**Hand-over after the visit: sealed gripper for machine tending**

The customer runs robots that load round parts into lathes and grinders. Coolant and fine chips get into the grippers they use now, and the jaws seize. They want a three-jaw pneumatic centric gripper, sealed for this work. We expect to sell 400 a year. It is a premium product: sealing and life come before price.

**What it must do**
- Hold a 10 kg part at 6 bar, with a safety factor of 2 and an oily friction of 0.1.
- Move each jaw 10 mm, all three together, and open or close within 0.2 s.
- Grip from outside or inside.
- Bear 2,300 N on each jaw at rest, pressed along the axis towards the robot, as when a part is pushed against a chuck's stop.
- Work on filtered air from 3 to 8 bar. The customer's valves have check valves that hold the pressure if the supply fails. Purge air at 0.5 bar is available.
- Reach IP67 in coolant.
- Let the seals that wear be changed on the robot with hand tools.

**Limits**
- It must pass through a 175 mm circle with the jaws open, be no taller than 75 mm without fingers, and weigh no more than 2.2 kg.

**What it must fit**
- Robot adapter: three M6 threads on a 90 mm circle, screwed from the jaw side.
- Two 5 mm dowels, 44.5 mm from the axis.
- Two air outlets in the adapter, also 44.5 mm from the axis and 23° either side of one screw, sealed by 3 x 1.5 O-rings. The dowels sit 22° from the other two screws, on the side towards the outlets.
- Some cells use hoses instead, with G1/8 fittings. The purge hose is M5.
- Fingers: two M6 screws, 20 mm apart along the jaw's travel, with 10 mm centring sleeves that enter the gripper by 3 mm.
- Sensing: the customer's 4 mm round magnetic cylinder switches.

The designer's answer:

**650 N at each jaw, inside 75 mm**

The payload sets the grip. With a friction of 0.1 and a factor of 2, 10 kg needs 10 × 9.81 × 2 / 0.1 = 1,962 N in all, or 654 N a jaw at 6 bar. The jaws must move together and be driven both ways.

Three small cylinders, one in each arm, come to mind first. Each would need a bore of at least 37 mm (654 N / 0.6 MPa), stacked on or beside its guide, and something would still have to tie the jaws together. One central piston that drives all three through a wedge centres them by its own geometry, so I take that. The wedge has three T-shaped hooks in slanted slots in the jaws. They pull as well as push, so the gripper works outside and inside a part.

The hook angle trades height against force. At 30° from the axis, 10 mm of jaw needs 17.3 mm of piston. That travel counts twice, once in the bore and once in the guide space, and the gripper becomes about 79 mm tall. At 50°, friction of 0.1 in hooks and guides leaves so little force that the bore must grow to about 88 mm, and it then breaks into the mounting holes on their 90 mm circle. At 40°, 12 mm of piston gives 12 × tan 40° = 10.07 mm of jaw.

For the bore I allow 110 N for the seals of piston and shank and 10 N for each jaw's wiper. The closing side then needs 2,402 N, which with a 16 mm shank means a bore of 73.2 mm. I choose 74 mm. It pulls with 0.6 × (4,301 − 201) = 2,460 N, so each hook gets (2,460 − 110) / 3 = 783 N. The jaw gets 783 / tan(40° + 5.7°) − 83 − 10 = 670 N.

From the mounting face up, the stack is: lid to 6 mm, piston 9, travel 12, partition 7, guide space 26, cover 2, and 6.5 from there to the finger seat. The guide space is the wedge's 13 mm head, its travel and 0.5 mm at each end.

An uneven grip sets the height of that head. An 11 mm head would leave 7 mm of steel above the room for the bush. With the whole pull on one jaw, I estimate that it would see about 780 MPa at the hook's 0.5 mm root radius at 6 bar, and 1,050 MPa at 8 bar. A 13 mm head leaves 9 mm, and the bending stress falls with the square of that: 1,050 × (7 / 9)² = 640 MPa at 8 bar. Hardened 42CrMo4 yields at about 900 MPa.

**Keeping wedge and jaws straight**

With an even grip the side forces of the three hooks cancel. With an uneven one they don't, so piston and wedge run in two bearings: a bronze bush in the partition, and a bronze-filled PTFE ring on the piston, whose metal stays clear of the bore. The shank is ground, since it is both bearing and seal track.

The jaws could slide in the aluminium, but the wear would then be in the housing. I put two case-hardened steel rails in each arm. They are graded by thickness to set 0.03 mm of play, so no adjusting screw has to be sealed. One deep shoulder a side would need 6 mm of overlap; three ribs of 2 mm give the same area in narrower arms. With the jaw open, where the slanted nose leaves least rib in the rail, the three ribs bear over about 83 mm a side, net of grease grooves. So 2,300 N gives 2,300 / (2 × 2 × 83) = 7 MPa on average. The finger seat then lies about 5 mm outside the ribs' middle, which raises this to about 12 MPa at their outer ends.

Wedge and base jaws are hardened 42CrMo4, and the rails 16MnCr5.

**A moving jaw through a sealed cover**

If the jaws left through the arm ends, each would need a scraper round its whole ribbed section. Bellows would lie in the path of the chips. Instead each base jaw has a pad that rises through a window in a flat stainless cover, and caps close the arm ends. A separate jaw plate sits on the pad, with a moulded wiper loop underneath that slides on the cover.

The window is 43 mm long: a pad of 32, the stroke and 0.5 mm at each end. A loop that surrounds it over 10 mm of travel must be longer than 53 mm. Its middle line is 54 mm and the plate 59 mm. Closed, the three plates still stand over 4 mm apart.

Two hollow fitted screws centre each plate on its base jaw and hold it, and the finger's M6 screws pass through them. Plate, wiper and cover therefore come off from above with hex keys. Purge air enters under one arm, and a groove under each jaw leads it to both ends.

**Body, air and sensing**

The housing is one piece of 7075-T6: cylinder, partition and arms. At 400 a year a casting die isn't worth its cost, and a casting would have to be proved free of pores. It is turned and milled from bar with the guides cut in one clamping, then hard anodised, and the bore honed. Lid and piston are turned from the same alloy. The caps are milled 6061, the cover is laser-cut 304, the jaw plates are milled and hardened 420, and the gaskets are die-cut NBR. The gaskets lie 0.8 mm deep and are 1 mm thick, so cover and caps seat on metal with the rubber squeezed by a fifth.

At 8 bar the lid sees 0.8 × 4,803 = 3,840 N, or 640 N on each of six M4 screws. Its 15 mm well for the piston screw's head has a 2.4 mm floor. Even if that floor took the whole bending moment at the centre, the stress would be 6 × (3.3 / 16 × 0.8 × 43²) / 2.4², or about 320 MPa, below the alloy's yield of about 500 MPa.

Both G1/8 ports are repeated in the base, where set screws close them if hoses are used. The passages are 2.5 mm. A 0.2 s stroke is 60 mm/s, which means air at 4,301 × 60 / 4.9 = 53 m/s. The lower passages end in scallops, so no sharp edge meets the piston seal as it goes in. A magnet ring on the piston works switches in four grooves outside. Only the customer's switches bring cables.

O-rings, bonded seals, guide ring, magnet, standard screws, plugs and pins are bought.

**Getting it together**

Bush, stop pins and cap dowels are pressed into the housing. The rails slide in from the arm ends up to their pins, and flank screws draw them outward. The base jaws go in next and wait drawn back. The wedge comes down into the bush; its hooks enter the slots with the jaws 10.9 mm beyond open, and draw them in. Piston, central M8 screw and lid follow from below, then caps, gasket, cover, jaw plates and fitted screws.

**Check against the brief**

- Payload, 10 kg at 6 bar: not yet shown. The sum at the finger seats gives 2,010 N closing and 2,120 N opening against 1,962 N. The margin is 2 percent and rests on a friction of 0.1 and an estimated seal drag. Long fingers will cost some of it, so the grip has to be measured before release. If it falls short, the bore must grow. At 3 bar it holds a little under 5 kg.
- Stroke, 10 mm a jaw, together, both ways: met, 10.07 mm.
- Stroke within 0.2 s: to be tested.
- 2,300 N on a jaw: met, about 12 MPa at the most loaded end of the ribs, against a yield of about 900 MPa.
- Air from 3 to 8 bar: met for an even grip: 1,230 N at 3 bar against 110 N of seal drag, and 640 / 3 = 213 MPa in each hook at 8 bar. See the weak spot below. If the supply fails, only the check valves keep the grip, so the gripper's leakage has to be tested.
- IP67: to be tested, and only with all three ports piped.
- Life: not shown. The lid's fatigue must be worked out, and seals and guides need an endurance test, for which I need your number of strokes.
- Seals changed on the robot: met for wipers and cover gasket; missed for the seals of piston and shank, which need the gripper off. They come out only through the lid, which faces the robot, so I need your answer before release: may these two be changed at the bench instead?
- Circle of 175 mm: met, 158 mm over the cap corners. Height of 75 mm: met, 68.5 mm.
- Mass of 2.2 kg: met, about 1.9 kg by estimate.
- Adapter, hoses, fingers and switches: met in size, with M6 holes on 90 mm, dowels and outlets at 44.5 mm, G1/8 and M5 ports, 10 mm finger seats 20 mm apart and 4.2 mm switch grooves. Whether the magnet trips the switches is to be tested. With air from the adapter, the user takes the set screws out of the base and has to plug the G1/8 ports.
- Price: not costed. The processes suit 400 a year.

The weak spot is a grip in which one jaw takes the whole pull. I estimate about 470 MPa at the hook's 0.5 mm root radius at 6 bar, and 640 MPa at 8 bar. The bush would then carry about 3,000 N at 8 bar, or 3,000 / (16 × 7.6) = 25 MPa, and about 40 MPa if the hooks ran without friction. The taller head adds to this load, since the pull acts higher above the bush. A hook that breaks can drop the part, so before release a test must show that one hook and the bush bear the whole pull at 8 bar. The manual must still forbid forcing a part off centre. The fitted screws are a smaller open point: with a 6.2 mm bore, only the corners of their hexagon hold the key. If a trial before release shows that these don't bear the tightening torque, the screws need another drive.

design.py (build123d, millimetres) builds the pieces and their assembly, and ends with product, the parts list, where each made piece names the folder of its shop programs. Its other words: bodies: what moves as one, the first standing still; joins: how the copies of a body hold; joints: a tree, each at 0 in the pose drawn; flexible: thin and springy; stops: copies that meet at the end of a range; couples: gears, screws, belts and cables; order: each copy with the way it comes from, and how far; show: about six seconds of the product at work; stands: false if it is held, hung or bolted down; mounted: what a wall, door or bench holds; part_of: the larger machine; yearly: how many are made in a year; spec: the ratings, loads, sizes and flows of such a product; aside: pushed off its place meanwhile; drives: what moves each axis; tools: tool points with their payload. Part 1 of 2:

FILE: design.py
"""Sealed three-jaw pneumatic centric gripper, 10 mm stroke a jaw, drawn with the jaws open."""
import math

from build123d import *


# ---- Layout: in the housing's own frame the first arm lies along +X
HEADING = 90
ARM_ANGLES = (0, 120, 240)
GAP_ANGLES = (60, 180, 300)
SIDES = (1, -1)
LEAD_IN = 0.3
COARSE = {2.5: 0.45, 3: 0.5, 4: 0.7, 5: 0.8, 6: 1.0, 8: 1.25}  # ISO 261 pitches
CLEARANCE = {2.5: 2.9, 4: 4.5, 6: 6.6, 8: 8.4}  # ISO 273 holes
SUNK_HEAD = 2.24  # ISO 10642 head, times the thread
DRILL_POINT = 140

# ---- Housing, outside
BODY_D = 100
ARM_Z = 29.5
SHOULDER_Z = 39.5
DECK_Z = 60
ARM_W = 50
ARM_REACH = 64.5
CORNER_R = 5
CROTCH_R = 20
BLEND_R = 10
NOTCH_W, NOTCH_AT = 11, 48
SWITCH_W, SWITCH_LIP_AT, SWITCH_SPREAD = 6, 45, 12
SWITCH_D, SWITCH_NECK_W, SWITCH_AT = 4.2, 3, 42.8  # C-slot for 4 mm round cylinder switches, which clamp against its lips
CABLE_WAY_H, CABLE_WAY_AT = 5.5, SWITCH_AT + (SWITCH_W - SWITCH_D) / 2  # the lips end above the base, to let the switch's cable out
*SWITCH_GAPS, PORT_GAP = GAP_ANGLES  # two gaps have switch grooves and the third has the air ports
SWITCH_ANGLES = [gap + side * SWITCH_SPREAD for gap in SWITCH_GAPS for side in SIDES]
MOUNT_PCD, MOUNT_SEAT_W, MOUNT_SEAT_Z = 90, 11, 33  # for three ISO 4762 M6
LOCATOR_D, LOCATOR_DEPTH, LOCATOR_AT, LOCATOR_ANGLES = 5, 6, 44.5, (38, 202)  # H7 for ISO 8734 dowels

# ---- Air cylinder
BORE_D = 74
TRAVEL = 12
LID_SINK, LID_SEAT_Z, LID_RIM_Z, LID_TOP_Z = 0.2, 3.7, 5.2, 6
LID_D, LID_PLAY, LID_SPIGOT_D = 79.6, 0.2, BORE_D - 0.4  # the lid's play has room for the anodising of lid and recess
LAND_D, LAND_BORE, LAND_GAP_W = 66, 58, 6
LID_WELL_D, LID_WELL_DEPTH = 15, 3.4
EAR_W, EAR_AT, EAR_SPREAD, EAR_BLEND_R = 11, 43, 25, 3.5
EAR_ANGLES = [arm + side * EAR_SPREAD for arm in ARM_ANGLES for side in SIDES]
LID_SCREW, LID_SCREW_L, LID_THREAD = 4, 10, 8
LID_RING, LID_GLAND_D, LID_GLAND_DEPTH = (75, 1.5), 78.2, 1.15
MOUTH_Z, BORE_LEAD = LID_SEAT_Z + LID_GLAND_DEPTH, (0.6, 1.9)  # a cone of 17.5 degrees, wider than the piston's seal
PISTON_H, PISTON_D, PISTON_HUB_D = 9, BORE_D - 0.4, 36
PISTON_RING, PISTON_GLAND_D, PISTON_GLAND, PISTON_RING_STRETCH = (69, 2.5), 69.8, (4.2, 7.4), 0.4
BAND_W, BAND_T, BAND_PLAY, BAND_SPLIT, BAND_GROOVE = 2.5, 1.5, 0.12, 2, (0.8, 3.4)  # the guide ring alone touches the bore
BAND_BORE = BORE_D - BAND_PLAY - 2 * BAND_T  # the hard anodising of bore and groove takes nearly half of the play
MAGNET_D, MAGNET_BORE, MAGNET_H, MAGNET_Z, GLUE_GAP = 66, 56, 2, 6.6, 0.1
SOCKET_DEPTH, DISH_D, DISH_DEPTH = 4, 28, 1.7  # the dish takes the bush's flange
PISTON_SCREW, PISTON_SCREW_L, PISTON_THREAD = 8, 16, 15
LOW_HEAD_D, LOW_HEAD_H, HEAD_SEAT_D, HEAD_SEAT_DEPTH = 13, 5, 13.5, 2  # DIN 7984 M8
SCREW_RING, SCREW_GLAND_D, SCREW_GLAND_DEPTH = (9, 1), 11, 0.75  # a slim gland, so that the screw's head bears on the shank through solid metal
ROOF_Z = LID_TOP_Z + PISTON_H + TRAVEL
PISTON_Z = ROOF_Z - PISTON_H

# ---- Shank bush
ROD_D, ROD_PLAY = 16, 0.07  # pressing the bush in takes 0.02 of the play
BUSH_D, BUSH_L, BUSH_PRESS, BUSH_FLANGE_D, BUSH_FLANGE_T = 24, 12, 0.04, 27, 1.5
BUSH_LEAD = (0.9, 1.5)  # leads the shank in, and clears the radius at its root
BUSH_Z = ROOF_Z - BUSH_FLANGE_T
ROD_RING, ROD_GLAND_D, ROD_GLAND = (15.5, 2), 19.3, (1, 3.6)

# ---- Air ports
PORT_D, PORT_PITCH, PORT_CORE = 9.728, 0.907, 8.8  # ISO 228 G1/8
PORT_FACE_D, PORT_FACE_AT, PORT_THREAD, PORT_FLOOR_AT, PORT_SPREAD = 15, 49, 6.5, 40, 13
PASSAGE_D, PASSAGE_END_AT = 2.5, BORE_D / 2 - 2
PORTS = {"A": (-1, 10, 7), "B": (1, 24.3, 27.3)}  # side of the gap, height, passage height; A opens, B closes
BASE_PORT, BASE_PORT_AT, BASE_PORT_TURN, BASE_PORT_THREAD = 3, 44.5, 10, 4.2  # M3, with a land for a 3 x 1.5 O-ring
PLUG_L, PLUG_SINK, CROSS_FACE_D, CROSS_THREAD = 3, 0.1, 4, 3.9  # a plugged cross hole leads from each base port into the bore
SCALLOP_R, SCALLOP_DEPTH, SCALLOP_Z = 6, 0.55, 6.7  # the lower passages end in scallops, clear of the seal as it goes in
PURGE, PURGE_AT = 5, 57.5  # M5 under the first arm, for studs to 4.5 long; always piped, to purge air or to a dry place

# ---- Guides
CHANNEL_W, FLOOR_Z, CHANNEL_CORNER_R = 19, 34, 3
RAIL_L, RAIL_H, RAIL_BACK, RAIL_PLAY, RAIL_LEAD = 49, 20, 13, 0.03, 0.5
RAIL_Z = FLOOR_Z + RAIL_H / 2
RIB_COUNT, RIB_PITCH, RIB_FLANK, RIB_PLAY = 3, 6, 20, 0.03
RIB_LINE, RIB_TIP, RIB_ROOT = 7.75, 1.0, 1.25  # pitch line from the arm's middle; tips and roots from the pitch line
RIB_LEVELS = [(k - (RIB_COUNT - 1) / 2) * RIB_PITCH for k in range(RIB_COUNT)]
GREASE_GROOVE_W = 6
FLARE_D, FLARE_OUT = 5, 1.3  # lead-in for the jaw's ribs at both ends of each groove
STOP_L, STOP_DEPTH, STOP_Y = 6, 3.5, 7.8  # each rail is pushed home against a pin in the floor

# ---- Flank screws
RAIL_AT, RAIL_SCREW_PITCH, RAIL_SCREW_Z = 39.5, 14, 47
RAIL_SCREW, RAIL_SCREW_L, RAIL_SEAT_D, RAIL_SEAT_DEPTH = 4, 12, 7.4, 5
BONDED_BORE, BONDED_D, BONDED_T = 4.1, 7, 1  # M4 bonded seal under each head
RAIL_SCREWS = [RAIL_AT + side * RAIL_SCREW_PITCH / 2 for side in SIDES]

# ---- Wedge
HOOK_ANGLE = 40
STROKE = TRAVEL * math.tan(math.radians(HOOK_ANGLE))
HOOK_W, HOOK_T, HOOK_PLAY, WEB_W = 7.5, 4, 0.04, 3.5
HOOK_AT = 31.5  # where the slanted face meets the underside of the head
HOOK_ROOT_R, HOOK_LEAD = 0.5, 0.5
HEAD_D, HEAD_H, HUB_D, HUB_BLEND_R = 61, 13, 20, 20  # the head's height lets one hook bear the whole pull
HUB_ROOM_D, HUB_ROOM_W, HUB_ROOM_H, HUB_ROOM_R = 32.2, 8, 4, 2  # the hooks reach below the hub, round the bush
RUN_OUT_ANGLE, RUN_OUT_L = 8, HUB_ROOM_H - HUB_ROOM_R  # the ground shank ends in a slim cone, so that no edge runs in the bush
RUN_OUT_D = ROD_D - ROD_PLAY - 2 * RUN_OUT_L * math.tan(math.radians(RUN_OUT_ANGLE))
LIP_T, LIP_ROOM = 4, 0.4
HOOK_SLOT_W, WEB_SLOT_W = HOOK_W + 2 * HOOK_ROOT_R, WEB_W + 2 * HOOK_ROOT_R
WEDGE_Z = DECK_Z - 0.5 - HEAD_H
SHANK_L = WEDGE_Z - (ROOF_Z - SOCKET_DEPTH)
SHANK_LEAD = (0.4, 1.0)

# ---- Cover, caps and gaskets
COVER_W, COVER_REACH, COVER_CROTCH_R, COVER_T = 40, 77.5, 17, 2
GASKET_T, GASKET_PLAY, GASKET_INNER_W = 1, 0.1, 20.6
RECESS_DEPTH, RECESS_R, RECESS_W, RECESS_REACH = 0.8, 3.5, 27, 76  # the gaskets lie sunk, so that cover and caps seat on metal
CAP_RECESS_W, CAP_RECESS_Z = 29.2, 30.5
RECESS_Z = DECK_Z - RECESS_DEPTH
COVER_SCREW, COVER_SCREW_L, COVER_THREAD = 2.5, 8, 7
CENTRE_SCREW_AT, MID_SCREW_AT, TIP_SCREW_AT, COVER_SCREW_Y = 20.2, 40.5, 71.2, 15.5
CAP_T, CAP_H = COVER_REACH - ARM_REACH, DECK_Z - ARM_Z
CAP_SCREW, CAP_SCREW_L, CAP_THREAD, CAP_SCREW_Y, CAP_SCREW_Z = 2.5, 12, 6, 16.5, 42.7
CAP_SEAT_D, CAP_SEAT_DEPTH = 5.7, 5
GREASE_PLUG, GREASE_PLUG_L, GREASE_Z = 2.5, 5, 41.3
DRAIN, DRAIN_Z, DRAIN_THREAD, DRAIN_PLUG_L, DRAIN_PLUG_SINK = 4, 33, 6, 4, 1
CAP_WALL, CAP_FLOOR_Z, CAP_ROOM_R = 5, 32.7, 3.5  # room for the jaw's tail
PIN_D, PIN_L, PIN_Y, PIN_Z, PIN_DEPTH = 3, 8, 17.3, 35, 4.5
PIN_PRESS_D, PIN_SLIP_D, PIN_SLIP_DEPTH = 2.98, 3.05, 4

# ---- Jaws: each has its origin midway between its finger holes
JAW_AT = 48
FINGER_SCREW, FINGER_PITCH, FINGER_SEAT_D, FINGER_SEAT_DEPTH = 6, 20, 10, 3  # M6, H7 seats for 10 mm centring sleeves
FINGER_HOLES = [(side * FINGER_PITCH / 2, 0) for side in SIDES]
PLATE_L, PLATE_W, PLATE_T, PLATE_R, PLATE_GAP = 59, 23, 3.2, 2, 0.3
SEAT_L, SEAT_W, SEAT_H = 33, 18, 3
PLATE_Z = DECK_Z + COVER_T + PLATE_GAP
SEAT_Z = PLATE_Z + PLATE_T + SEAT_H
JAW_NOSE, JAW_TAIL = -33.5, 23.5  # base jaw; the nose holds the hook up to its top
JAW_W, JAW_RIB_W = 2 * (RIB_LINE - RIB_ROOT), 2 * (RIB_LINE + RIB_TIP)
JAW_BOTTOM, JAW_TOP, PAD_TOP = FLOOR_Z + 0.3 - RAIL_Z, DECK_Z - 0.5 - RAIL_Z, PLATE_Z - RAIL_Z
PAD_L, PAD_R, PAD_ROOM, FINGER_THREAD = 32, 2, 0.5, 14
BREATHER_W, BREATHER_H = 4, 2  # leads the purge air under the jaw to both its ends
SLEEVE_D, SLEEVE_PLAY, SLEEVE_BORE, SLEEVE_FLANGE_D, SLEEVE_FLANGE_T = 8.5, 0.03, 6.2, 9.8, 1
SLEEVE_THREAD, SLEEVE_PITCH, SLEEVE_FIT_L, SLEEVE_L, SLEEVE_KEY, SLEEVE_KEY_DEPTH = 8, 0.5, 4.2, 8.2, 6.1, 4  # M8 x 0.5, for a 6 mm key
SLEEVE_SEAT_DEPTH, SLEEVE_TAP_DEPTH, SLEEVE_CORE_DEPTH, SLEEVE_SEAT_LEAD = 3, 6.8, 7.6, 0.2  # below the pad
SLEEVE_THREAD_L = SLEEVE_L - SLEEVE_FIT_L - 1.5 * SLEEVE_PITCH  # the rest is the thread's run-out
SLEEVE_RING, SLEEVE_GLAND_D, SLEEVE_GLAND_DEPTH = (9, 1), 11, 0.75
SLEEVE_Z = PLATE_T + SEAT_H - FINGER_SEAT_DEPTH - SLEEVE_FLANGE_T
LOOP_L, LOOP_W, LOOP_R, LOOP_GROOVE_W, LOOP_GROOVE_DEPTH = 54, 18, 2.5, 3, 1.7  # middle line of the seal groove
SEAL_FOOT_W, SEAL_FOOT_H, SEAL_HEEL_H, SEAL_ROOT_W = 3.2, 0.85, 1.2, 1.4
SEAL_EDGE_W, SEAL_EDGE_AT, SEAL_TIP_AT, SEAL_TIP_H = 0.25, 1.0, 1.35, 0.75  # the lip's end, outward from the middle line
SEAL_H = LOOP_GROOVE_DEPTH + PLATE_GAP + 0.3  # the cover bends the lip up by 0.3
WINDOW_L, WINDOW_W = PAD_L + round(STROKE) + 2 * PAD_ROOM, JAW_W + 2 * PAD_ROOM
WINDOW_AT = JAW_AT - round(STROKE) / 2

UP = (Align.CENTER, Align.CENTER, Align.MIN)
DOWN = (Align.CENTER, Align.CENTER, Align.MAX)


def polar(radius, angle):
    return radius * math.cos(math.radians(angle)), radius * math.sin(math.radians(angle))


def on_arms(x, y):
    """The point (x, y) and its mirror image, on each of the three arms."""
    return [tuple(Vector(x, side * y).rotate(Axis.Z, arm))[:2] for arm in ARM_ANGLES for side in SIDES]


DECK_SCREWS = [polar(CENTRE_SCREW_AT, gap) for gap in GAP_ANGLES] + on_arms(MID_SCREW_AT, COVER_SCREW_Y)
COVER_SCREWS = DECK_SCREWS + on_arms(TIP_SCREW_AT, COVER_SCREW_Y)
RAIL_STOPS = on_arms(RAIL_AT - RAIL_L / 2 - PIN_D / 2, STOP_Y)
CROSS_Y = polar(BASE_PORT_AT, BASE_PORT_TURN)[1]


def port_angle(side):
    return PORT_GAP + side * PORT_SPREAD


def base_port_angle(side):
    return port_angle(side) + side * BASE_PORT_TURN


SCALLOP_AT = BORE_D / 2 + SCALLOP_DEPTH - SCALLOP_R
SCALLOP_ANGLES = [port_angle(PORTS["A"][0]) + PORTS["A"][0] * math.degrees(math.asin(y / (BORE_D / 2))) for y in (0, CROSS_Y)]


# ---- Features that several pieces share
def core_d(thread):
    return {8: 6.8}.get(thread, round(thread - COARSE[thread], 2))


def core_depth(thread, depth):
    """A blind hole is drilled two pitches deeper than it is tapped."""
    return depth + 2 * COARSE[thread]


def point_length(d):
    return d / 2 / math.tan(math.radians(DRILL_POINT / 2))


def turned(profile):
    """A solid of revolution about Z from (radius, z) corners."""
    with BuildPart() as part:
        with BuildSketch(Plane.XZ):
            Polygon(*profile, align=None)
        revolve(axis=Axis.Z)
    return part.part


def drilled(d, depth):
    """The room of a blind hole below z = 0, with the drill's point."""
    return turned([(0, 0), (0, -depth - point_length(d)), (d / 2, -depth), (d / 2, 0)])


def tapped(thread, depth):
    """The room of a blind tapped hole below z = 0."""
    core, bottom = core_d(thread), core_depth(thread, depth)
    return turned([(0, 0), (0, -bottom - point_length(core)), (core / 2, -bottom), (core / 2, -depth), (thread / 2, -depth), (thread / 2, 0)])


def reamed(d, depth, lead=LEAD_IN):
    """The room of a blind reamed hole below z = 0, with its lead-in and the pilot drill's end."""
    pilot, bottom = d - 0.2, depth + 0.8
    mouth = [(d / 2, -lead), (d / 2 + lead, 0)] if lead else [(d / 2, 0)]
    return turned([(0, 0), (0, -bottom - point_length(pilot)), (pilot / 2, -bottom), (pilot / 2, -depth), (d / 2, -depth), *mouth])


def ring(outer, inner, z0, z1):
    return turned([(inner / 2, z0), (outer / 2, z0), (outer / 2, z1), (inner / 2, z1)])


def star(width, reach, tip_r, crotch_r):
    """Three arms of one width, with round tips and crotches."""
    with BuildSketch() as sketch:
        with PolarLocations(reach / 2, len(ARM_ANGLES)):
            Rectangle(reach, width)
        if tip_r:
            fillet([v for v in sketch.vertices() if Vector(v).length > reach], tip_r)
        if crotch_r:
            fillet([v for v in sketch.vertices() if Vector(v).length < width], crotch_r)
    return sketch.sketch


def corners_on(sketch, radius):
    """The corners in which other lines of a sketch meet the circle of that radius."""
    return [v for v in sketch.vertices() if abs(Vector(v).length - radius) < 1e-4 and abs(v.Y) > 1e-4]


def shoulder_outline():
    with BuildSketch() as sketch:
        add(star(ARM_W, ARM_REACH, CORNER_R, 0))
        Circle(BODY_D / 2)
        fillet(corners_on(sketch, BODY_D / 2), BLEND_R)
    return sketch.sketch


def lid_outline(play):
    """A disc with six ears; the play comes off all round."""
    with BuildSketch() as sketch:
        Circle((LID_D - play) / 2)
        with Locations([Rot(0, 0, angle) * Pos(EAR_AT - EAR_W / 2, 0) for angle in EAR_ANGLES]):
            SlotCenterToCenter(EAR_W, EAR_W - play)
        fillet(corners_on(sketch, (LID_D - play) / 2), EAR_BLEND_R + play / 2)
    return sketch.sketch


def open_slots(width, centre, angles):
    """Round-ended slots that run from that radius out through the cylinder's wall."""
    with BuildSketch() as sketch:
        with Locations([Rot(0, 0, angle) * Pos((centre + BODY_D / 2 + 3) / 2, 0) for angle in angles]):
            SlotCenterToCenter(BODY_D / 2 + 3 - centre, width)
    return sketch.sketch


def rib_half(y, play=0.0):
    """Half the thickness of a guide rib at the distance y from the arm's middle."""
    return RIB_PITCH / 4 - play / 2 - (y - RIB_LINE) * math.tan(math.radians(RIB_FLANK))


def rib_line(inner, outer, play=0.0):
    """The (y, z) corners of the three ribs, from the lowest up."""
    return [(y, level + way * rib_half(y, play)) for level in RIB_LEVELS for y, way in ((inner, -1), (outer, -1), (outer, 1), (inner, 1))]


def hook_plane(x, z):
    """The plane of a hook's outer face through (x, z): its X runs down the slope, its Z points outward."""
    slope, level = polar(1, HOOK_ANGLE - 90), polar(1, HOOK_ANGLE)
    return Plane(origin=(x, 0, z), x_dir=(slope[0], 0, slope[1]), z_dir=(level[0], 0, level[1]))


WEDGE_HOOK = hook_plane(HOOK_AT, 0)
JAW_HOOK = hook_plane(HOOK_AT - JAW_AT, WEDGE_Z - RAIL_Z)


def along_hook(width, depth):
    """A long bar below a hook's plane, with round corners: the room that a slot along the slope takes."""
    with BuildPart() as bar:
        with BuildSketch(Plane.YZ):
            RectangleRounded(width, depth, HOOK_ROOT_R, align=(Align.CENTER, Align.MAX))
        extrude(amount=2 * HEAD_H, both=True)
    return bar.part


def flank(arm, side, x, z):
    return Rot(0, 0, arm) * Pos(x, side * ARM_W / 2, z) * Rot(-90 * side, 0, 0)


def arm_end(arm, x, y, z):
    return Rot(0, 0, arm) * Pos(x, y, z) * Rot(0, 90, 0)


# ---- Made pieces
def make_housing():
    with BuildPart() as housing:
        Cylinder(BODY_D / 2, ARM_Z, align=UP)
        extrude(open_slots(NOTCH_W, NOTCH_AT, ARM_ANGLES), ARM_Z, mode=Mode.SUBTRACT)
        extrude(Pos(0, 0, ARM_Z) * shoulder_outline(), SHOULDER_Z - ARM_Z)
        extrude(Pos(0, 0, SHOULDER_Z) * star(ARM_W, ARM_REACH, CORNER_R, CROTCH_R), DECK_Z - SHOULDER_Z)

        # Switch grooves: mouth, neck and C-slot, and the cable's way out
        with BuildSketch():
            with Locations([Rot(0, 0, angle) * Pos(SWITCH_AT, 0) for angle in SWITCH_ANGLES]):
                Circle(SWITCH_D / 2)
                Rectangle(BODY_D / 2 - SWITCH_AT, SWITCH_NECK_W, align=(Align.MIN, Align.CENTER))
            with Locations([Rot(0, 0, angle) * Pos(SWITCH_LIP_AT, 0) for angle in SWITCH_ANGLES]):
                Rectangle(BODY_D / 2 - SWITCH_AT, SWITCH_W, align=(Align.MIN, Align.CENTER))
        extrude(amount=SHOULDER_Z, mode=Mode.SUBTRACT)
        extrude(open_slots(SWITCH_W, CABLE_WAY_AT, SWITCH_ANGLES), CABLE_WAY_H, mode=Mode.SUBTRACT)

        # Mounting holes with their screw seats, and two locating holes
        extrude(Pos(0, 0, MOUNT_SEAT_Z) * open_slots(MOUNT_SEAT_W, MOUNT_PCD / 2, GAP_ANGLES), SHOULDER_Z - MOUNT_SEAT_Z, mode=Mode.SUBTRACT)
        with PolarLocations(MOUNT_PCD / 2, len(GAP_ANGLES), GAP_ANGLES[0]):
            Cylinder(CLEARANCE[6] / 2, MOUNT_SEAT_Z, align=UP, mode=Mode.SUBTRACT)
        with Locations([Pos(*polar(LOCATOR_AT, angle)) * Rot(180, 0, 0) for angle in LOCATOR_ANGLES]):
            add(reamed(LOCATOR_D, LOCATOR_DEPTH), mode=Mode.SUBTRACT)

        # Lid seat, bore, and the seat of the shank's bush
        extrude(lid_outline(0), LID_SEAT_Z, mode=Mode.SUBTRACT)
        add(turned([(0, LID_SEAT_Z), (LID_GLAND_D / 2, LID_SEAT_Z), (LID_GLAND_D / 2, MOUTH_Z), (BORE_D / 2 + BORE_LEAD[0], MOUTH_Z),
                    (BORE_D / 2, MOUTH_Z + BORE_LEAD[1]), (BORE_D / 2, ROOF_Z), (BUSH_D / 2 + LEAD_IN, ROOF_Z),
                    (BUSH_D / 2, ROOF_Z + LEAD_IN), (BUSH_D / 2, FLOOR_Z), (0, FLOOR_Z)]), mode=Mode.SUBTRACT)
        with Locations([Pos(*polar(EAR_AT, angle), LID_SEAT_Z) * Rot(180, 0, 0) for angle in EAR_ANGLES]):
            add(tapped(LID_SCREW, LID_THREAD), mode=Mode.SUBTRACT)

        # Gasket recess, jaw channels, rail grooves and the holes of the rails' stops
        extrude(Pos(0, 0, RECESS_Z) * star(RECESS_W, ARM_REACH + 1, 0, CHANNEL_CORNER_R), RECESS_DEPTH, mode=Mode.SUBTRACT)
        extrude(Pos(0, 0, FLOOR_Z) * star(CHANNEL_W, ARM_REACH + 1, 0, CHANNEL_CORNER_R), DECK_Z - FLOOR_Z, mode=Mode.SUBTRACT)
        extrude(Pos(0, 0, RAIL_Z) * star(2 * RAIL_BACK, ARM_REACH + 1, 0, 0), RAIL_H / 2, both=True, mode=Mode.SUBTRACT)
        with Locations([(x, y, FLOOR_Z) for x, y in RAIL_STOPS]):
            add(reamed(PIN_PRESS_D, STOP_DEPTH, 0), mode=Mode.SUBTRACT)

        # Screws of rails, cover and caps
        with Locations([flank(arm, side, x, RAIL_SCREW_Z) for arm in ARM_ANGLES for side in SIDES for x in RAIL_SCREWS]):
            CounterBoreHole(CLEARANCE[RAIL_SCREW] / 2, RAIL_SEAT_D / 2, RAIL_SEAT_DEPTH, ARM_W / 2 - RAIL_BACK)
        with Locations([(x, y, DECK_Z) for x, y in DECK_SCREWS]):
            add(tapped(COVER_SCREW, COVER_THREAD), mode=Mode.SUBTRACT)
        with Locations([arm_end(arm, ARM_REACH, side * CAP_SCREW_Y, CAP_SCREW_Z) for arm in ARM_ANGLES for side in SIDES]):
            add(tapped(CAP_SCREW, CAP_THREAD), mode=Mode.SUBTRACT)
        with Locations([arm_end(arm, ARM_REACH, side * PIN_Y, PIN_Z) for arm in ARM_ANGLES for side in SIDES]):
            add(reamed(PIN_PRESS_D, PIN_DEPTH), mode=Mode.SUBTRACT)

        # Side ports, their repeats in the base, and the purge port
        for side, height, passage in PORTS.values():
            angle = port_angle(side)
            with Locations(arm_end(angle, PORT_FACE_AT, 0, height)):
                Cylinder(PORT_FACE_D / 2, 2, align=UP, mode=Mode.SUBTRACT)
                Cylinder(PORT_D / 2, PORT_THREAD, align=DOWN, mode=Mode.SUBTRACT)
                Cylinder(PORT_CORE / 2, PORT_FACE_AT - PORT_FLOOR_AT, align=DOWN, mode=Mode.SUBTRACT)
            with Locations(arm_end(angle, PORT_FACE_AT, side * CROSS_Y, passage)):
                Cylinder(CROSS_FACE_D / 2, 2, align=UP, mode=Mode.SUBTRACT)
                Cylinder(BASE_PORT / 2, CROSS_THREAD, align=DOWN, mode=Mode.SUBTRACT)
            with Locations([arm_end(angle, PORT_FACE_AT, y, passage) for y in (0, side * CROSS_Y)]):
                add(drilled(PASSAGE_D, PORT_FACE_AT - PASSAGE_END_AT), mode=Mode.SUBTRACT)
            with Locations(polar(BASE_PORT_AT, base_port_angle(side))):
                Cylinder(BASE_PORT / 2, BASE_PORT_THREAD, align=UP, mode=Mode.SUBTRACT)
                Cylinder(PASSAGE_D / 2, passage, align=UP, mode=Mode.SUBTRACT)
        with Locations([Rot(0, 0, angle) * Pos(SCALLOP_AT, 0, SCALLOP_Z) * Rot(0, 0, 180) for angle in SCALLOP_ANGLES]):
            Cylinder(SCALLOP_R, SCALLOP_Z, align=DOWN, mode=Mode.SUBTRACT)
            Sphere(SCALLOP_R, mode=Mode.SUBTRACT)
        with Locations((PURGE_AT, 0, ARM_Z)):
            Cylinder(PURGE / 2, FLOOR_Z - ARM_Z, align=UP, mode=Mode.SUBTRACT)
    return housing.part


def make_bottom_lid():
    """Closes the bore; the piston lands on a ring near the screws, whose two gaps let the air in"""
    with BuildPart() as lid:
        extrude(Pos(0, 0, LID_SINK) * lid_outline(LID_PLAY), LID_SEAT_Z - LID_SINK)
        add(turned([(0, LID_SEAT_Z), (LID_SPIGOT_D / 2, LID_SEAT_Z), (LID_SPIGOT_D / 2, LID_RIM_Z - LEAD_IN), (LID_SPIGOT_D / 2 - LEAD_IN, LID_RIM_Z),
                    (LAND_D / 2, LID_RIM_Z), (LAND_D / 2, LID_TOP_Z), (LAND_BORE / 2, LID_TOP_Z), (LAND_BORE / 2, LID_RIM_Z), (0, LID_RIM_Z)]))
        with Locations((0, 0, LID_TOP_Z)):
            Box(LID_SPIGOT_D, LAND_GAP_W, LID_TOP_Z - LID_RIM_Z, align=DOWN, mode=Mode.SUBTRACT)
            Cylinder(LID_WELL_D / 2, LID_WELL_DEPTH, align=DOWN, mode=Mode.SUBTRACT)
        with Locations([Pos(*polar(EAR_AT, angle), LID_SINK) * Rot(180, 0, 0) for angle in EAR_ANGLES]):
            CounterSinkHole(CLEARANCE[LID_SCREW] / 2, SUNK_HEAD * LID_SCREW / 2, LID_SEAT_Z, 90)
    return lid.part


def make_piston():
    """Carries guide ring, seal and magnet ring, and is centred on the wedge's shank"""
    rim, crown, dish, socket = PISTON_D / 2, MAGNET_Z + MAGNET_H, PISTON_H - DISH_DEPTH, PISTON_H - SOCKET_DEPTH
    with BuildPart() as piston:
        add(turned([(0, 0), (rim - LEAD_IN, 0), (rim, LEAD_IN), (rim, crown - LEAD_IN), (rim - LEAD_IN, crown),
                    (PISTON_HUB_D / 2, crown), (PISTON_HUB_D / 2, PISTON_H), (0, PISTON_H)]))
        add(ring(BORE_D, BAND_BORE, *BAND_GROOVE), mode=Mode.SUBTRACT)
        add(ring(BORE_D, PISTON_GLAND_D, *PISTON_GLAND), mode=Mode.SUBTRACT)
        add(ring(MAGNET_D + GLUE_GAP, MAGNET_BORE - GLUE_GAP, MAGNET_Z, crown), mode=Mode.SUBTRACT)
        add(turned([(0, 0), (HEAD_SEAT_D / 2, 0), (HEAD_SEAT_D / 2, HEAD_SEAT_DEPTH), (CLEARANCE[PISTON_SCREW] / 2, HEAD_SEAT_DEPTH),
                    (CLEARANCE[PISTON_SCREW] / 2, socket - SCREW_GLAND_DEPTH), (SCREW_GLAND_D / 2, socket - SCREW_GLAND_DEPTH), (SCREW_GLAND_D / 2, socket),
                    (ROD_D / 2, socket), (ROD_D / 2, dish - LEAD_IN), (ROD_D / 2 + LEAD_IN, dish), (DISH_D / 2, dish), (DISH_D / 2, PISTON_H), (0, PISTON_H)]), mode=Mode.SUBTRACT)
    return piston.part


def make_shank_bush():
    """Guides the wedge and holds the shank's seal; the air presses its flange onto the bore's roof"""
    bore, seat = ROD_D / 2, (BUSH_D + BUSH_PRESS) / 2
    with BuildPart() as bush:
        add(turned([(bore + LEAD_IN, 0), (BUSH_FLANGE_D / 2, 0), (BUSH_FLANGE_D / 2, BUSH_FLANGE_T), (seat, BUSH_FLANGE_T), (seat, BUSH_L - BUSH_LEAD[1]),
                    (seat - LEAD_IN, BUSH_L), (bore + BUSH_LEAD[0], BUSH_L), (bore, BUSH_L - BUSH_LEAD[1]), (bore, LEAD_IN)]))
        add(ring(ROD_GLAND_D, ROD_D, *ROD_GLAND), mode=Mode.SUBTRACT)
    return bush.part


def wedge_outline(reach):
    with BuildSketch() as sketch:
        add(star(HOOK_W, reach, 0, 0))
        Circle(HUB_D / 2)
        fillet(corners_on(sketch, HUB_D / 2), HUB_BLEND_R)
    return sketch.sketch


def make_wedge():
    """Three T-shaped hooks on a hub, and a shank that is bearing and seal track"""
    rod = (ROD_D - ROD_PLAY) / 2
    with BuildPart() as wedge:
        extrude(wedge_outline(HOOK_AT), HEAD_H)
        Cylinder(HEAD_D / 2, HEAD_H, align=UP, mode=Mode.INTERSECT)
        chamfer(wedge.edges().group_by(Axis.Z)[0], HOOK_LEAD)
        for arm in ARM_ANGLES:
            hook = Rot(0, 0, arm) * WEDGE_HOOK.location
            with Locations(hook * Pos(-HEAD_H / 2, 0, -HOOK_PLAY / 2)):
                Box(3 * HEAD_H, 2 * HOOK_W, HEAD_H, align=UP, mode=Mode.SUBTRACT)
            with Locations([hook * Pos(-HEAD_H, side * (WEB_W + HOOK_W) / 2, HOOK_PLAY / 2 - HOOK_T) for side in SIDES]):
                add(along_hook(HOOK_W, LIP_T + LIP_ROOM), mode=Mode.SUBTRACT)
        with BuildSketch(Plane.XZ) as room:
            with Locations((HUB_ROOM_D / 2, 0)):
                Rectangle(HUB_ROOM_W, HUB_ROOM_H, align=(Align.MAX, Align.MIN))
            fillet(room.vertices().group_by(Axis.Y)[-1], HUB_ROOM_R)
            Rectangle(HUB_D / 2, RUN_OUT_L, align=Align.MIN)
        revolve(axis=Axis.Z, mode=Mode.SUBTRACT)
        add(turned([(0, -SHANK_L), (rod - SHANK_LEAD[0], -SHANK_L), (rod, SHANK_LEAD[1] - SHANK_L), (rod, 0), (RUN_OUT_D / 2, RUN_OUT_L), (0, RUN_OUT_L)]))
        with Locations(Pos(0, 0, -SHANK_L) * Rot(180, 0, 0)):
            add(tapped(PISTON_SCREW, PISTON_THREAD), mode=Mode.SUBTRACT)
    return wedge.part


def make_base_jaw():
    """Ribbed slider with a slanted T-slot in its nose and a pad that rises through the cover"""
    # The roots of the ribs and of the rails' grooves have no radius, since the cutters have none
    half = [(JAW_W / 2, JAW_BOTTOM), *rib_line(JAW_W / 2, JAW_RIB_W / 2, RIB_PLAY), (JAW_W / 2, JAW_TOP)]
    seat, thread, core = SLEEVE_D / 2, SLEEVE_THREAD / 2, (SLEEVE_THREAD - SLEEVE_PITCH) / 2
    with BuildPart() as jaw:
        with BuildSketch(Plane.YZ.offset(JAW_NOSE)):
            Polygon(*half, *[(-y, z) for y, z in reversed(half)], align=None)
            with Locations((0, JAW_BOTTOM)):
                Rectangle(BREATHER_W, 2 * BREATHER_H, mode=Mode.SUBTRACT)
        extrude(amount=JAW_TAIL - JAW_NOSE)
        with BuildSketch(Plane.XY.offset(JAW_TOP)):
            RectangleRounded(PAD_L, JAW_W, PAD_R)
        extrude(amount=PAD_TOP - JAW_TOP)
        run = 4 * (JAW_TOP - JAW_BOTTOM)
        with Locations(JAW_HOOK):
            add(along_hook(HOOK_SLOT_W, HOOK_T), mode=Mode.SUBTRACT)
            Box(run, WEB_SLOT_W, HOOK_T + LIP_T, align=DOWN, mode=Mode.SUBTRACT)
        with Locations(JAW_HOOK.offset(-HOOK_T - LIP_T)):
            Box(run, 2 * JAW_RIB_W, JAW_RIB_W, align=DOWN, mode=Mode.SUBTRACT)
        with Locations([(x, y, PAD_TOP) for x, y in FINGER_HOLES]):
            add(tapped(FINGER_SCREW, FINGER_THREAD), mode=Mode.SUBTRACT)
            add(turned([(0, 0), (0, -SLEEVE_CORE_DEPTH), (core, -SLEEVE_CORE_DEPTH), (core, -SLEEVE_TAP_DEPTH), (thread, -SLEEVE_TAP_DEPTH), (thread, -SLEEVE_SEAT_DEPTH),
                        (seat, -SLEEVE_SEAT_DEPTH), (seat, -SLEEVE_SEAT_LEAD), (seat + SLEEVE_SEAT_LEAD, 0)]), mode=Mode.SUBTRACT)
    return jaw.part


def rail_outline(stock=0.0):
    """The rail seen from its back, with a lead-in at each corner."""
    with BuildSketch() as sketch:
        Rectangle(RAIL_L, RAIL_H - RAIL_PLAY + 2 * stock)
        chamfer(sketch.vertices(), RAIL_LEAD + stock)
    return sketch.sketch


def make_guide_rail():
    """Steel insert with three grooves, alike at both ends, and graded by its thickness to set the jaw's play; y counts from the arm's middle"""
    face, floor = RIB_LINE - RIB_TIP, RIB_LINE + RIB_ROOT
    with BuildPart() as rail:
        extrude(Plane.XZ.offset(-RAIL_BACK) * rail_outline(), RAIL_BACK - face)
        chamfer(rail.edges().group_by(Axis.Y)[-1], RAIL_LEAD)
        with BuildSketch(Plane.YZ):
            Polygon(*rib_line(face, floor), (0, RAIL_H / 2), (0, -RAIL_H / 2), align=None)
        extrude(amount=RAIL_L / 2, both=True, mode=Mode.SUBTRACT)
        with Locations([Pos(side * (RAIL_L / 2 + FLARE_OUT), floor, level) * Rot(90, 0, 0) for side in SIDES for level in RIB_LEVELS]):
            Cylinder(FLARE_D / 2, floor - face, align=UP, mode=Mode.SUBTRACT)
        with Locations([Pos(x - RAIL_AT, floor, RAIL_SCREW_Z - RAIL_Z) * Rot(90, 0, 0) for x in RAIL_SCREWS]):
            Box(GREASE_GROOVE_W, 2 * RAIL_H, floor - face, align=UP, mode=Mode.SUBTRACT)
            Hole(RAIL_SCREW / 2)
    return rail.part


def loop_outline(out):
    """The middle line of the jaw seal's groove, moved outward by that much."""
    with BuildSketch() as sketch:
        RectangleRounded(LOOP_L + 2 * out, LOOP_W + 2 * out, LOOP_R + out)
    return sketch.sketch


def make_intermediate_jaw():
    top = PLATE_T + SEAT_H
    with BuildPart() as jaw:
        with BuildSketch():
            RectangleRounded(PLATE_L, PLATE_W, PLATE_R)
        extrude(amount=PLATE_T)
        Box(SEAT_L, SEAT_W, top, align=UP)
        with Locations(FINGER_HOLES):
            add(turned([(0, 0), (SLEEVE_D / 2, 0), (SLEEVE_D / 2, SLEEVE_Z), (FINGER_SEAT_D / 2, SLEEVE_Z), (FINGER_SEAT_D / 2, top - LEAD_IN),
                        (FINGER_SEAT_D / 2 + LEAD_IN, top), (0, top)]), mode=Mode.SUBTRACT)
            Cylinder(SLEEVE_GLAND_D / 2, SLEEVE_GLAND_DEPTH, align=UP, mode=Mode.SUBTRACT)
        with BuildSketch():  # seal groove
            add(loop_outline(LOOP_GROOVE_W / 2))
            add(loop_outline(-LOOP_GROOVE_W / 2), mode=Mode.SUBTRACT)
        extrude(amount=LOOP_GROOVE_DEPTH, mode=Mode.SUBTRACT)
    return jaw.part


def make_sleeve():
    """A hollow fitted screw: it centres the intermediate jaw and holds it on the base jaw, and the finger's screw passes through it"""
    shank, thread, bore = (SLEEVE_D - SLEEVE_PLAY) / 2, SLEEVE_THREAD / 2, SLEEVE_BORE / 2
    with BuildPart() as sleeve:
        add(turned([(bore, -SLEEVE_L), (thread - LEAD_IN, -SLEEVE_L), (thread, LEAD_IN - SLEEVE_L), (thread, -SLEEVE_FIT_L), (shank, LEAD_IN - SLEEVE_FIT_L),
                    (shank, 0), (SLEEVE_FLANGE_D / 2, 0), (SLEEVE_FLANGE_D / 2, SLEEVE_FLANGE_T), (bore, SLEEVE_FLANGE_T)]))
        with BuildSketch(Plane.XY.offset(SLEEVE_FLANGE_T)):
            RegularPolygon(SLEEVE_KEY / 2, 6, major_radius=False)
        extrude(amount=-SLEEVE_KEY_DEPTH, mode=Mode.SUBTRACT)
    return sleeve.part


def make_end_cap():
    """Its origin lies in the middle of the inner face's lower edge."""
    with BuildPart() as cap:
        with BuildSketch() as plan:
            Rectangle(CAP_T, COVER_W, align=(Align.MIN, Align.CENTER))
            fillet(plan.vertices().group_by(Axis.X)[-1], CORNER_R)
        extrude(amount=CAP_H)
        with Locations([arm_end(0, CAP_T, side * CAP_SCREW_Y, CAP_SCREW_Z - ARM_Z) for side in SIDES]):
            CounterBoreHole(CLEARANCE[CAP_SCREW] / 2, CAP_SEAT_D / 2, CAP_SEAT_DEPTH, CAP_T)
        with Locations(arm_end(0, CAP_T, 0, GREASE_Z - ARM_Z)):
            CounterSinkHole(GREASE_PLUG / 2, SUNK_HEAD * GREASE_PLUG / 2, CAP_WALL, 90)
        with Locations(arm_end(0, CAP_T, 0, DRAIN_Z - ARM_Z)):
            add(tapped(DRAIN, DRAIN_THREAD), mode=Mode.SUBTRACT)
        with Locations([(TIP_SCREW_AT - ARM_REACH, side * COVER_SCREW_Y, CAP_H) for side in SIDES]):
            add(tapped(COVER_SCREW, COVER_THREAD), mode=Mode.SUBTRACT)
        with BuildSketch(Plane.YZ):  # room for the jaw's tail
            with Locations((0, CAP_FLOOR_Z - ARM_Z)):
                RectangleRounded(CHANNEL_W, 2 * CAP_H, CAP_ROOM_R, align=(Align.CENTER, Align.MIN))
        extrude(amount=CAP_T - CAP_WALL, mode=Mode.SUBTRACT)
        with BuildSketch(Plane.YZ):  # recesses for its own gasket and for the cover's
            with Locations((0, CAP_RECESS_Z - ARM_Z)):
                RectangleRounded(CAP_RECESS_W, 2 * CAP_H, RECESS_R, align=(Align.CENTER, Align.MIN))
        extrude(amount=RECESS_DEPTH, mode=Mode.SUBTRACT)
        with BuildSketch(Plane.XY.offset(CAP_H)):
            RectangleRounded(2 * (RECESS_REACH - ARM_REACH), RECESS_W, RECESS_R)
        extrude(amount=-RECESS_DEPTH, mode=Mode.SUBTRACT)
        with Locations([Pos(0, side * PIN_Y, PIN_Z - ARM_Z) * Rot(0, -90, 0) for side in SIDES]):
            add(reamed(PIN_SLIP_D, PIN_SLIP_DEPTH), mode=Mode.SUBTRACT)
    return cap.part


def make_cover():
    with BuildPart() as cover:
        extrude(star(COVER_W, COVER_REACH, CORNER_R, COVER_CROTCH_R), COVER_T)
        chamfer(cover.edges().group_by(Axis.Z)[-1], LEAD_IN)
        with BuildSketch():  # windows for the jaws' pads
            with PolarLocations(WINDOW_AT, len(ARM_ANGLES)):
                RectangleRounded(WINDOW_L, WINDOW_W, PAD_R + PAD_ROOM)
        extrude(amount=COVER_T, mode=Mode.SUBTRACT)
        with Locations([(x, y, COVER_T) for x, y in COVER_SCREWS]):
            CounterSinkHole(CLEARANCE[COVER_SCREW] / 2, SUNK_HEAD * COVER_SCREW / 2, COVER_T, 90)
    return cover.part


def make_cover_gasket():
    """Runs round the guide space over housing and caps, inside the cover's screws"""
    reach = RECESS_REACH - GASKET_PLAY
    with BuildPart() as gasket:
        with BuildSketch():
            add(star(RECESS_W - 2 * GASKET_PLAY, reach, RECESS_R, CHANNEL_CORNER_R))
            add(star(GASKET_INNER_W, reach - (RECESS_W - GASKET_INNER_W) / 2 + GASKET_PLAY, 0.5, CHANNEL_CORNER_R), mode=Mode.SUBTRACT)
        extrude(amount=GASKET_T)
    return gasket.part


def make_cap_gasket():
    """A U inside the cap's screws and dowels; the cover's gasket presses on its two ends"""
    with BuildPart() as gasket:
        with BuildSketch() as outline:
            with Locations((0, GASKET_PLAY)):
                Rectangle(CAP_RECESS_W - 2 * GASKET_PLAY, RECESS_Z - CAP_RECESS_Z - GASKET_PLAY, align=(Align.CENTER, Align.MIN))
            fillet(outline.vertices().group_by(Axis.Y)[0], RECESS_R)
            with Locations((0, CAP_FLOOR_Z - CAP_RECESS_Z)):
                RectangleRounded(GASKET_INNER_W, 2 * CAP_H, CAP_ROOM_R, align=(Align.CENTER, Align.MIN), mode=Mode.SUBTRACT)
        extrude(amount=GASKET_T)
    return gasket.part


def make_jaw_seal():
    """A wiper loop: its foot grips in the groove, and its lip leans outward, so that coolant presses it onto the cover"""
    foot = SEAL_FOOT_W / 2
    with BuildPart() as seal:
        with BuildSketch(Plane.YZ.shift_origin((0, LOOP_W / 2, 0))):
            Polygon((-foot, 0), (-foot, -SEAL_HEEL_H), (SEAL_EDGE_AT - SEAL_EDGE_W, -SEAL_H), (SEAL_EDGE_AT, -SEAL_H), (SEAL_TIP_AT, SEAL_TIP_H - SEAL_H),
                    (SEAL_ROOT_W - foot, -SEAL_FOOT_H), (foot, -SEAL_FOOT_H), (foot, 0), align=None)
        sweep(path=loop_outline(0).wire())
    return seal.part


# ---- Bought pieces
def socket_screw(profile, top, key, depth):
    """A turned profile with a hexagon socket sunk from the height top."""
    with BuildPart() as screw:
        add(turned(profile))
        with BuildSketch(Plane.XY.offset(top)):
            RegularPolygon(key / 2, 6, major_radius=False)
        extrude(amount=-depth, mode=Mode.SUBTRACT)
    return screw.part


def screw_tip(d, length):
    return [(0, -length), (0.39 * d, -length), (d / 2, 0.11 * d - length)]


def make_cap_head_screw(d, length, head_d, head_h, key):
    edge = head_h / 10
    return socket_screw([*screw_tip(d, length), (d / 2, 0), (head_d / 2, 0), (head_d / 2, head_h - edge), (head_d / 2 - edge, head_h), (0, head_h)], head_h, key, 0.55 * head_h)


def make_sunk_screw(d, length, key):
    head = SUNK_HEAD * d / 2
    return socket_screw([*screw_tip(d, length), (d / 2, d / 2 - head), (head, 0), (0, 0)], 0, key, 0.44 * d)


def make_set_screw(d, length):
    return socket_screw([*screw_tip(d, length), (d / 2, 0), (0, 0)], 0, d / 2, 0.39 * d)


def make_o_ring(bore, cord, stretch=0.0):
    """Drawn round, though its gland flattens it"""
    with BuildPart() as seal:
        Torus((bore + stretch + cord) / 2, cord / 2)
    return seal.part


def make_bonded_seal():
    """Its rubber lip is drawn in one with its steel ring"""
    with BuildPart() as seal:
        Cylinder(BONDED_D / 2, BONDED_T, align=UP)
        Hole(BONDED_BORE / 2)
    return seal.part


def make_guide_ring():
    with BuildPart() as band:
        add(ring(BORE_D - BAND_PLAY, BAND_BORE, 0, BAND_W))
        Box(BORE_D, BAND_SPLIT, BAND_W, align=(Align.MIN, Align.CENTER, Align.MIN), mode=Mode.SUBTRACT)
    return band.part


def make_dowel(length):
    with BuildPart() as dowel:
        Cylinder(PIN_D / 2, length, align=UP)
        chamfer(dowel.edges().filter_by(GeomType.CIRCLE), LEAD_IN)
    return dowel.part


def make_magnet_ring():
    with BuildPart() as magnet:
        Cylinder(MAGNET_D / 2, MAGNET_H, align=UP)
        Hole(MAGNET_BORE / 2)
        chamfer(magnet.edges().filter_by(GeomType.CIRCLE), 0.2)
    return magnet.part

if __name__ == "__main__":
    housing, lid, piston, wedge = make_housing(), make_bottom_lid(), make_piston(), make_wedge()
    base_jaw, rail, intermediate_jaw, sleeve = make_base_jaw(), make_guide_rail(), make_intermediate_jaw(), make_sleeve()
    cap, cover, cover_gasket, cap_gasket, jaw_seal = make_end_cap(), make_cover(), make_cover_gasket(), make_cap_gasket(), make_jaw_seal()
    rail_screw = make_cap_head_screw(RAIL_SCREW, RAIL_SCREW_L, 7, 4, 3)
    cap_screw = make_cap_head_screw(CAP_SCREW, CAP_SCREW_L, 4.5, 2.5, 2)
    piston_screw = make_cap_head_screw(PISTON_SCREW, PISTON_SCREW_L, LOW_HEAD_D, LOW_HEAD_H, 5)
    cover_screw, lid_screw = make_sunk_screw(COVER_SCREW, COVER_SCREW_L, 1.5), make_sunk_screw(LID_SCREW, LID_SCREW_L, 2.5)
    grease_plug = make_sunk_screw(GREASE_PLUG, GREASE_PLUG_L, 1.5)
    drain_plug, port_plug = make_set_screw(DRAIN, DRAIN_PLUG_L), make_set_screw(BASE_PORT, PLUG_L)
    dowel, stop_pin, bonded_seal, sleeve_seal = make_dowel(PIN_L), make_dowel(STOP_L), make_bonded_seal(), make_o_ring(*SLEEVE_RING)

    body, flip = Rot(0, 0, HEADING), Rot(180, 0, 0)
    arms = [HEADING + arm for arm in ARM_ANGLES]
    squeeze = (GASKET_T - RECESS_DEPTH) / 2
    rail_seats = [flank(arm, side, x, RAIL_SCREW_Z) * Pos(0, 0, -RAIL_SEAT_DEPTH) for arm in arms for side in SIDES for x in RAIL_SCREWS]
    assembly = Compound(children=[
        body * housing,  # Housing-1
        body * lid,  # Bottom lid-1
        Pos(0, 0, LID_SEAT_Z + LID_GLAND_DEPTH / 2) * make_o_ring(*LID_RING),  # Lid seal-1
        *[body * Pos(*polar(EAR_AT, angle), LID_SINK) * flip * lid_screw for angle in EAR_ANGLES],  # Lid screw
        *[body * Pos(*polar(BASE_PORT_AT, base_port_angle(side)), PLUG_SINK) * flip * port_plug for side, _, _ in PORTS.values()],  # Port plug
        *[body * arm_end(port_angle(side), PORT_FACE_AT - PLUG_SINK, side * CROSS_Y, passage) * port_plug for side, _, passage in PORTS.values()],  # Passage plug
        Pos(0, 0, BUSH_Z) * make_shank_bush(),  # Shank bush-1
        Pos(0, 0, BUSH_Z + sum(ROD_GLAND) / 2) * make_o_ring(*ROD_RING),  # Shank seal-1
        Pos(0, 0, PISTON_Z) * piston,  # Piston-1
        Pos(0, 0, PISTON_Z + sum(PISTON_GLAND) / 2) * make_o_ring(*PISTON_RING, PISTON_RING_STRETCH),  # Piston seal-1
        Pos(0, 0, PISTON_Z + (sum(BAND_GROOVE) - BAND_W) / 2) * make_guide_ring(),  # Guide ring-1
        Pos(0, 0, PISTON_Z + MAGNET_Z) * make_magnet_ring(),  # Magnet ring-1
        Pos(0, 0, ROOF_Z - SOCKET_DEPTH - SCREW_GLAND_DEPTH / 2) * make_o_ring(*SCREW_RING),  # Screw seal-1
        Pos(0, 0, PISTON_Z + HEAD_SEAT_DEPTH) * flip * piston_screw,  # Piston screw-1
        body * Pos(0, 0, WEDGE_Z) * wedge,  # Wedge-1
        *[Rot(0, 0, arm) * Pos(JAW_AT, 0, RAIL_Z) * base_jaw for arm in arms],  # Base jaw
        *[Rot(0, 0, arm) * Pos(RAIL_AT, 0, RAIL_Z) * Rot(0, 0, turn) * rail for arm in arms for turn in (0, 180)],  # Guide rail
        *[body * Pos(x, y, FLOOR_Z - STOP_DEPTH) * stop_pin for x, y in RAIL_STOPS],  # Stop pin
        *[seat * bonded_seal for seat in rail_seats],  # Bonded seal
        *[seat * Pos(0, 0, BONDED_T) * rail_screw for seat in rail_seats],  # Rail screw
        *[arm_end(arm, ARM_REACH - PIN_DEPTH, side * PIN_Y, PIN_Z) * dowel for arm in arms for side in SIDES],  # Cap dowel
        *[arm_end(arm, ARM_REACH - squeeze, 0, CAP_RECESS_Z) * Rot(0, 0, 90) * cap_gasket for arm in arms],  # Cap gasket
        *[Rot(0, 0, arm) * Pos(ARM_REACH, 0, ARM_Z) * cap for arm in arms],  # End cap
        *[arm_end(arm, COVER_REACH - CAP_SEAT_DEPTH, side * CAP_SCREW_Y, CAP_SCREW_Z) * cap_screw for arm in arms for side in SIDES],  # Cap screw
        *[arm_end(arm, COVER_REACH, 0, GREASE_Z) * grease_plug for arm in arms],  # Grease plug
        *[arm_end(arm, COVER_REACH - DRAIN_PLUG_SINK, 0, DRAIN_Z) * drain_plug for arm in arms],  # Drain plug
        body * Pos(0, 0, RECESS_Z - squeeze) * cover_gasket,  # Cover gasket-1
        body * Pos(0, 0, DECK_Z) * cover,  # Cover-1
        *[body * Pos(x, y, DECK_Z + COVER_T) * cover_screw for x, y in COVER_SCREWS],  # Cover screw
        *[Rot(0, 0, arm) * Pos(JAW_AT, 0, PLATE_Z + LOOP_GROOVE_DEPTH) * jaw_seal for arm in arms],  # Jaw seal
        *[Rot(0, 0, arm) * Pos(JAW_AT, 0, PLATE_Z) * intermediate_jaw for arm in arms],  # Intermediate jaw
        *[Rot(0, 0, arm) * Pos(JAW_AT + x, y, PLATE_Z + SLEEVE_GLAND_DEPTH / 2) * sleeve_seal for arm in arms for x, y in FINGER_HOLES],  # Sleeve seal
        *[Rot(0, 0, arm) * Pos(JAW_AT + x, y, PLATE_Z + SLEEVE_Z) * sleeve for arm in arms for x, y in FINGER_HOLES],  # Sleeve
    ])


# ---- The product
def way(angle, out=1.0, up=0.0):
    """A point or direction in the product's frame, from an angle in the housing's."""
    return [*polar(out, HEADING + angle), up]


def copies(name, first, last):
    return [f"{name}-{n}" for n in range(first, last + 1)]


def o_ring(size):
    return {"bought": "ORING {:g}x{:g}".format(*size), "material": "rubber NBR", "finish": "black rubber"}


def sleeve_thread(male, x, top, bottom):
    return {"male": male, "d": SLEEVE_THREAD, "pitch": SLEEVE_PITCH, "from": [x, 0, top], "to": [x, 0, bottom]}


BAR, MOST_BAR, PURGE_BAR = 6, 8, 0.5
JAW_LOAD = 2300  # N along Z on one jaw at rest
PULL = BAR / 10 * math.pi / 4 * (BORE_D ** 2 - ROD_D ** 2)  # 2,460 N closing; the whole bore opens with 2,580 N
FRICTION, RING_DRAG, LIP_DRAG = 0.1, 110, 10  # greased steel; N for the piston's and the shank's seals, and for one jaw's lip
HOOK_PULL = (PULL - RING_DRAG) / len(ARM_ANGLES)
HOOK_PUSH = HOOK_PULL / math.tan(math.radians(HOOK_ANGLE) + math.atan(FRICTION))
JAW_FORCE = round(HOOK_PUSH - FRICTION * HOOK_PULL / math.cos(math.radians(RIB_FLANK)) - LIP_DRAG, -1)  # 670 N closing
JAWS = list(enumerate(ARM_ANGLES, 1))
ABOVE, BELOW = [0, 0, 1], [0, 0, -1]
HOOKS_CLEAR = HEAD_H * STROKE / TRAVEL  # the jaws stand this far beyond open when the hooks enter their slots
ANODISED, SATIN, GROUND = "#343536 anodised aluminium", "#c8c8ca stainless steel", "#dededf stainless steel"

product = {
    "name": "Sealed three-jaw pneumatic centric gripper",
    "yearly": 400,
    "pieces": {
        "Housing": {"folder": "housing", "material": "aluminium 7075-T6", "finish": ANODISED},
        "Bottom lid": {"folder": "bottom_lid", "material": "aluminium 7075-T6", "finish": ANODISED},
        "Piston": {"folder": "piston", "material": "aluminium 7075-T6", "finish": "anodised aluminium"},
        "Shank bush": {"folder": "shank_bush", "material": "phosphor bronze", "finish": "bronze"},
        "Wedge": {"folder": "wedge", "material": "alloy steel 42CrMo4", "finish": "steel"},
        "Base jaw": {"folder": "base_jaw", "material": "alloy steel 42CrMo4", "finish": "blackened steel",
                     "threads": [sleeve_thread(False, x, PAD_TOP - SLEEVE_SEAT_DEPTH, PAD_TOP - SLEEVE_TAP_DEPTH) for x, _ in FINGER_HOLES]},
        "Guide rail": {"folder": "guide_rail", "material": "case-hardening steel 16MnCr5", "finish": "steel"},
        "Intermediate jaw": {"folder": "intermediate_jaw", "material": "stainless steel 420", "finish": GROUND},
        "Sleeve": {"folder": "sleeve", "material": "stainless steel 303", "finish": GROUND, "threads": [sleeve_thread(True, 0, SLEEVE_THREAD_L - SLEEVE_L, -SLEEVE_L)]},
        "End cap": {"folder": "end_cap", "material": "aluminium 6061-T6", "finish": ANODISED},
        "Cover": {"folder": "cover", "material": "stainless steel 304", "finish": SATIN},
        "Cover gasket": {"folder": "cover_gasket", "material": "rubber NBR", "finish": "black rubber"},
        "Cap gasket": {"folder": "cap_gasket", "material": "rubber NBR", "finish": "black rubber"},
        "Jaw seal": {"folder": "jaw_seal", "material": "rubber NBR", "finish": "black rubber"},
        "Lid seal": o_ring(LID_RING),
        "Shank seal": o_ring(ROD_RING),
        "Piston seal": o_ring(PISTON_RING),
        "Screw seal": o_ring(SCREW_RING),
        "Sleeve seal": o_ring(SLEEVE_RING),
        "Guide ring": {"bought": f"split piston guide ring of {BAND_W} x {BAND_T} strip, bronze-filled PTFE", "material": "PTFE", "finish": "#6b5a45 plastic", "grams": 2.6, "flexible": True},
        "Magnet ring": {"bought": f"bonded neodymium ring magnet {MAGNET_D} x {MAGNET_BORE} x {MAGNET_H}, epoxy-coated", "finish": "dark grey plastic", "grams": 11},
        "Bonded seal": {"bought": f"self-centring bonded seal {BONDED_BORE} x {BONDED_D} x {BONDED_T}, NBR lip", "material": "stainless steel 316", "finish": "stainless steel", "grams": 0.2},
        # Every screw goes in with threadlocker, and every plug and the bush with anaerobic sealant; neither is listed as a join
        "Piston screw": {"bought": f"DIN 7984 low-head socket screw M{PISTON_SCREW}x{PISTON_SCREW_L}", "material": "steel", "finish": "blackened steel", "grams": 11,
                         "threads": [{"male": True, "d": PISTON_SCREW, "pitch": COARSE[PISTON_SCREW], "from": [0, 0, 0], "to": [0, 0, -PISTON_SCREW_L]}]},
        "Lid screw": {"bought": f"ISO10642 M{LID_SCREW}x{LID_SCREW_L}", "finish": "zinc steel"},
        "Rail screw": {"bought": f"ISO4762 M{RAIL_SCREW}x{RAIL_SCREW_L}", "finish": "zinc steel"},
        "Cap screw": {"bought": f"ISO4762 M{CAP_SCREW}x{CAP_SCREW_L}", "finish": "stainless steel"},
        "Cover screw": {"bought": f"ISO10642 M{COVER_SCREW}x{COVER_SCREW_L}", "finish": "stainless steel"},
        "Grease plug": {"bought": f"ISO10642 M{GREASE_PLUG}x{GREASE_PLUG_L}", "finish": "stainless steel"},
        "Drain plug": {"bought": f"ISO4026 M{DRAIN}x{DRAIN_PLUG_L}", "material": "stainless steel 304", "finish": "blackened steel"},
        "Port plug": {"bought": f"ISO4026 M{BASE_PORT}x{PLUG_L}", "finish": "blackened steel"},
        "Passage plug": {"bought": f"ISO4026 M{BASE_PORT}x{PLUG_L}", "material": "stainless steel 304", "finish": "blackened steel"},
        "Stop pin": {"bought": f"ISO2338 {PIN_D}x{STOP_L}"},
        "Cap dowel": {"bought": f"ISO2338 {PIN_D}x{PIN_L}"},
    },
    "bodies": {
        "frame": ["Housing-1"],
        "piston": ["Piston-1", "Piston seal-1", "Guide ring-1", "Magnet ring-1", "Screw seal-1", "Piston screw-1", "Wedge-1"],
        **{f"jaw {n}": [f"Base jaw-{n}", f"Intermediate jaw-{n}", f"Jaw seal-{n}", *copies("Sleeve", 2 * n - 1, 2 * n), *copies("Sleeve seal", 2 * n - 1, 2 * n)] for n, _ in JAWS},
    },
    "joins": [
        ["Magnet ring-1", "Piston-1", "glue"],
        *[[piece, "Housing-1", "press"] for piece in ["Shank bush-1", *copies("Cap dowel", 1, 6), *copies("Stop pin", 1, 6)]],
    ],
    "joints": [
        {"name": "piston", "type": "slide", "on": "frame", "moves": "piston", "at": [0, 0, BUSH_Z + BUSH_L / 2], "axis": ABOVE, "range": [-TRAVEL, 0]},
        *[{"name": f"jaw {n}", "type": "slide", "on": "frame", "moves": f"jaw {n}", "at": way(arm, RAIL_AT, RAIL_Z), "axis": way(arm), "range": [-STROKE, 0]} for n, arm in JAWS],
    ],
    "stops": [
        {"joint": "piston", "at": 0, "between": ["Piston-1", "Housing-1"]},
        {"joint": "piston", "at": -TRAVEL, "between": ["Piston-1", "Bottom lid-1"]},
    ],
    "couples": [{"follows": f"jaw {n}", "drive": "piston", "ratio": STROKE / TRAVEL, "between": [f"Base jaw-{n}", "Wedge-1"]} for n, _ in JAWS],
    "drives": [{"joint": "piston", "by": ["Housing-1", "Piston-1"], "rated": round(PULL), "peak": round(PULL * MOST_BAR / BAR), "speed": 120}],
    # At 6 bar the grip holds twice the payload's weight with a friction of 0.1, and three times with 0.15.
    "tools": [{"on": "Intermediate jaw-1", "at": way(0, JAW_AT, SEAT_Z), "payload_kg": 10}],
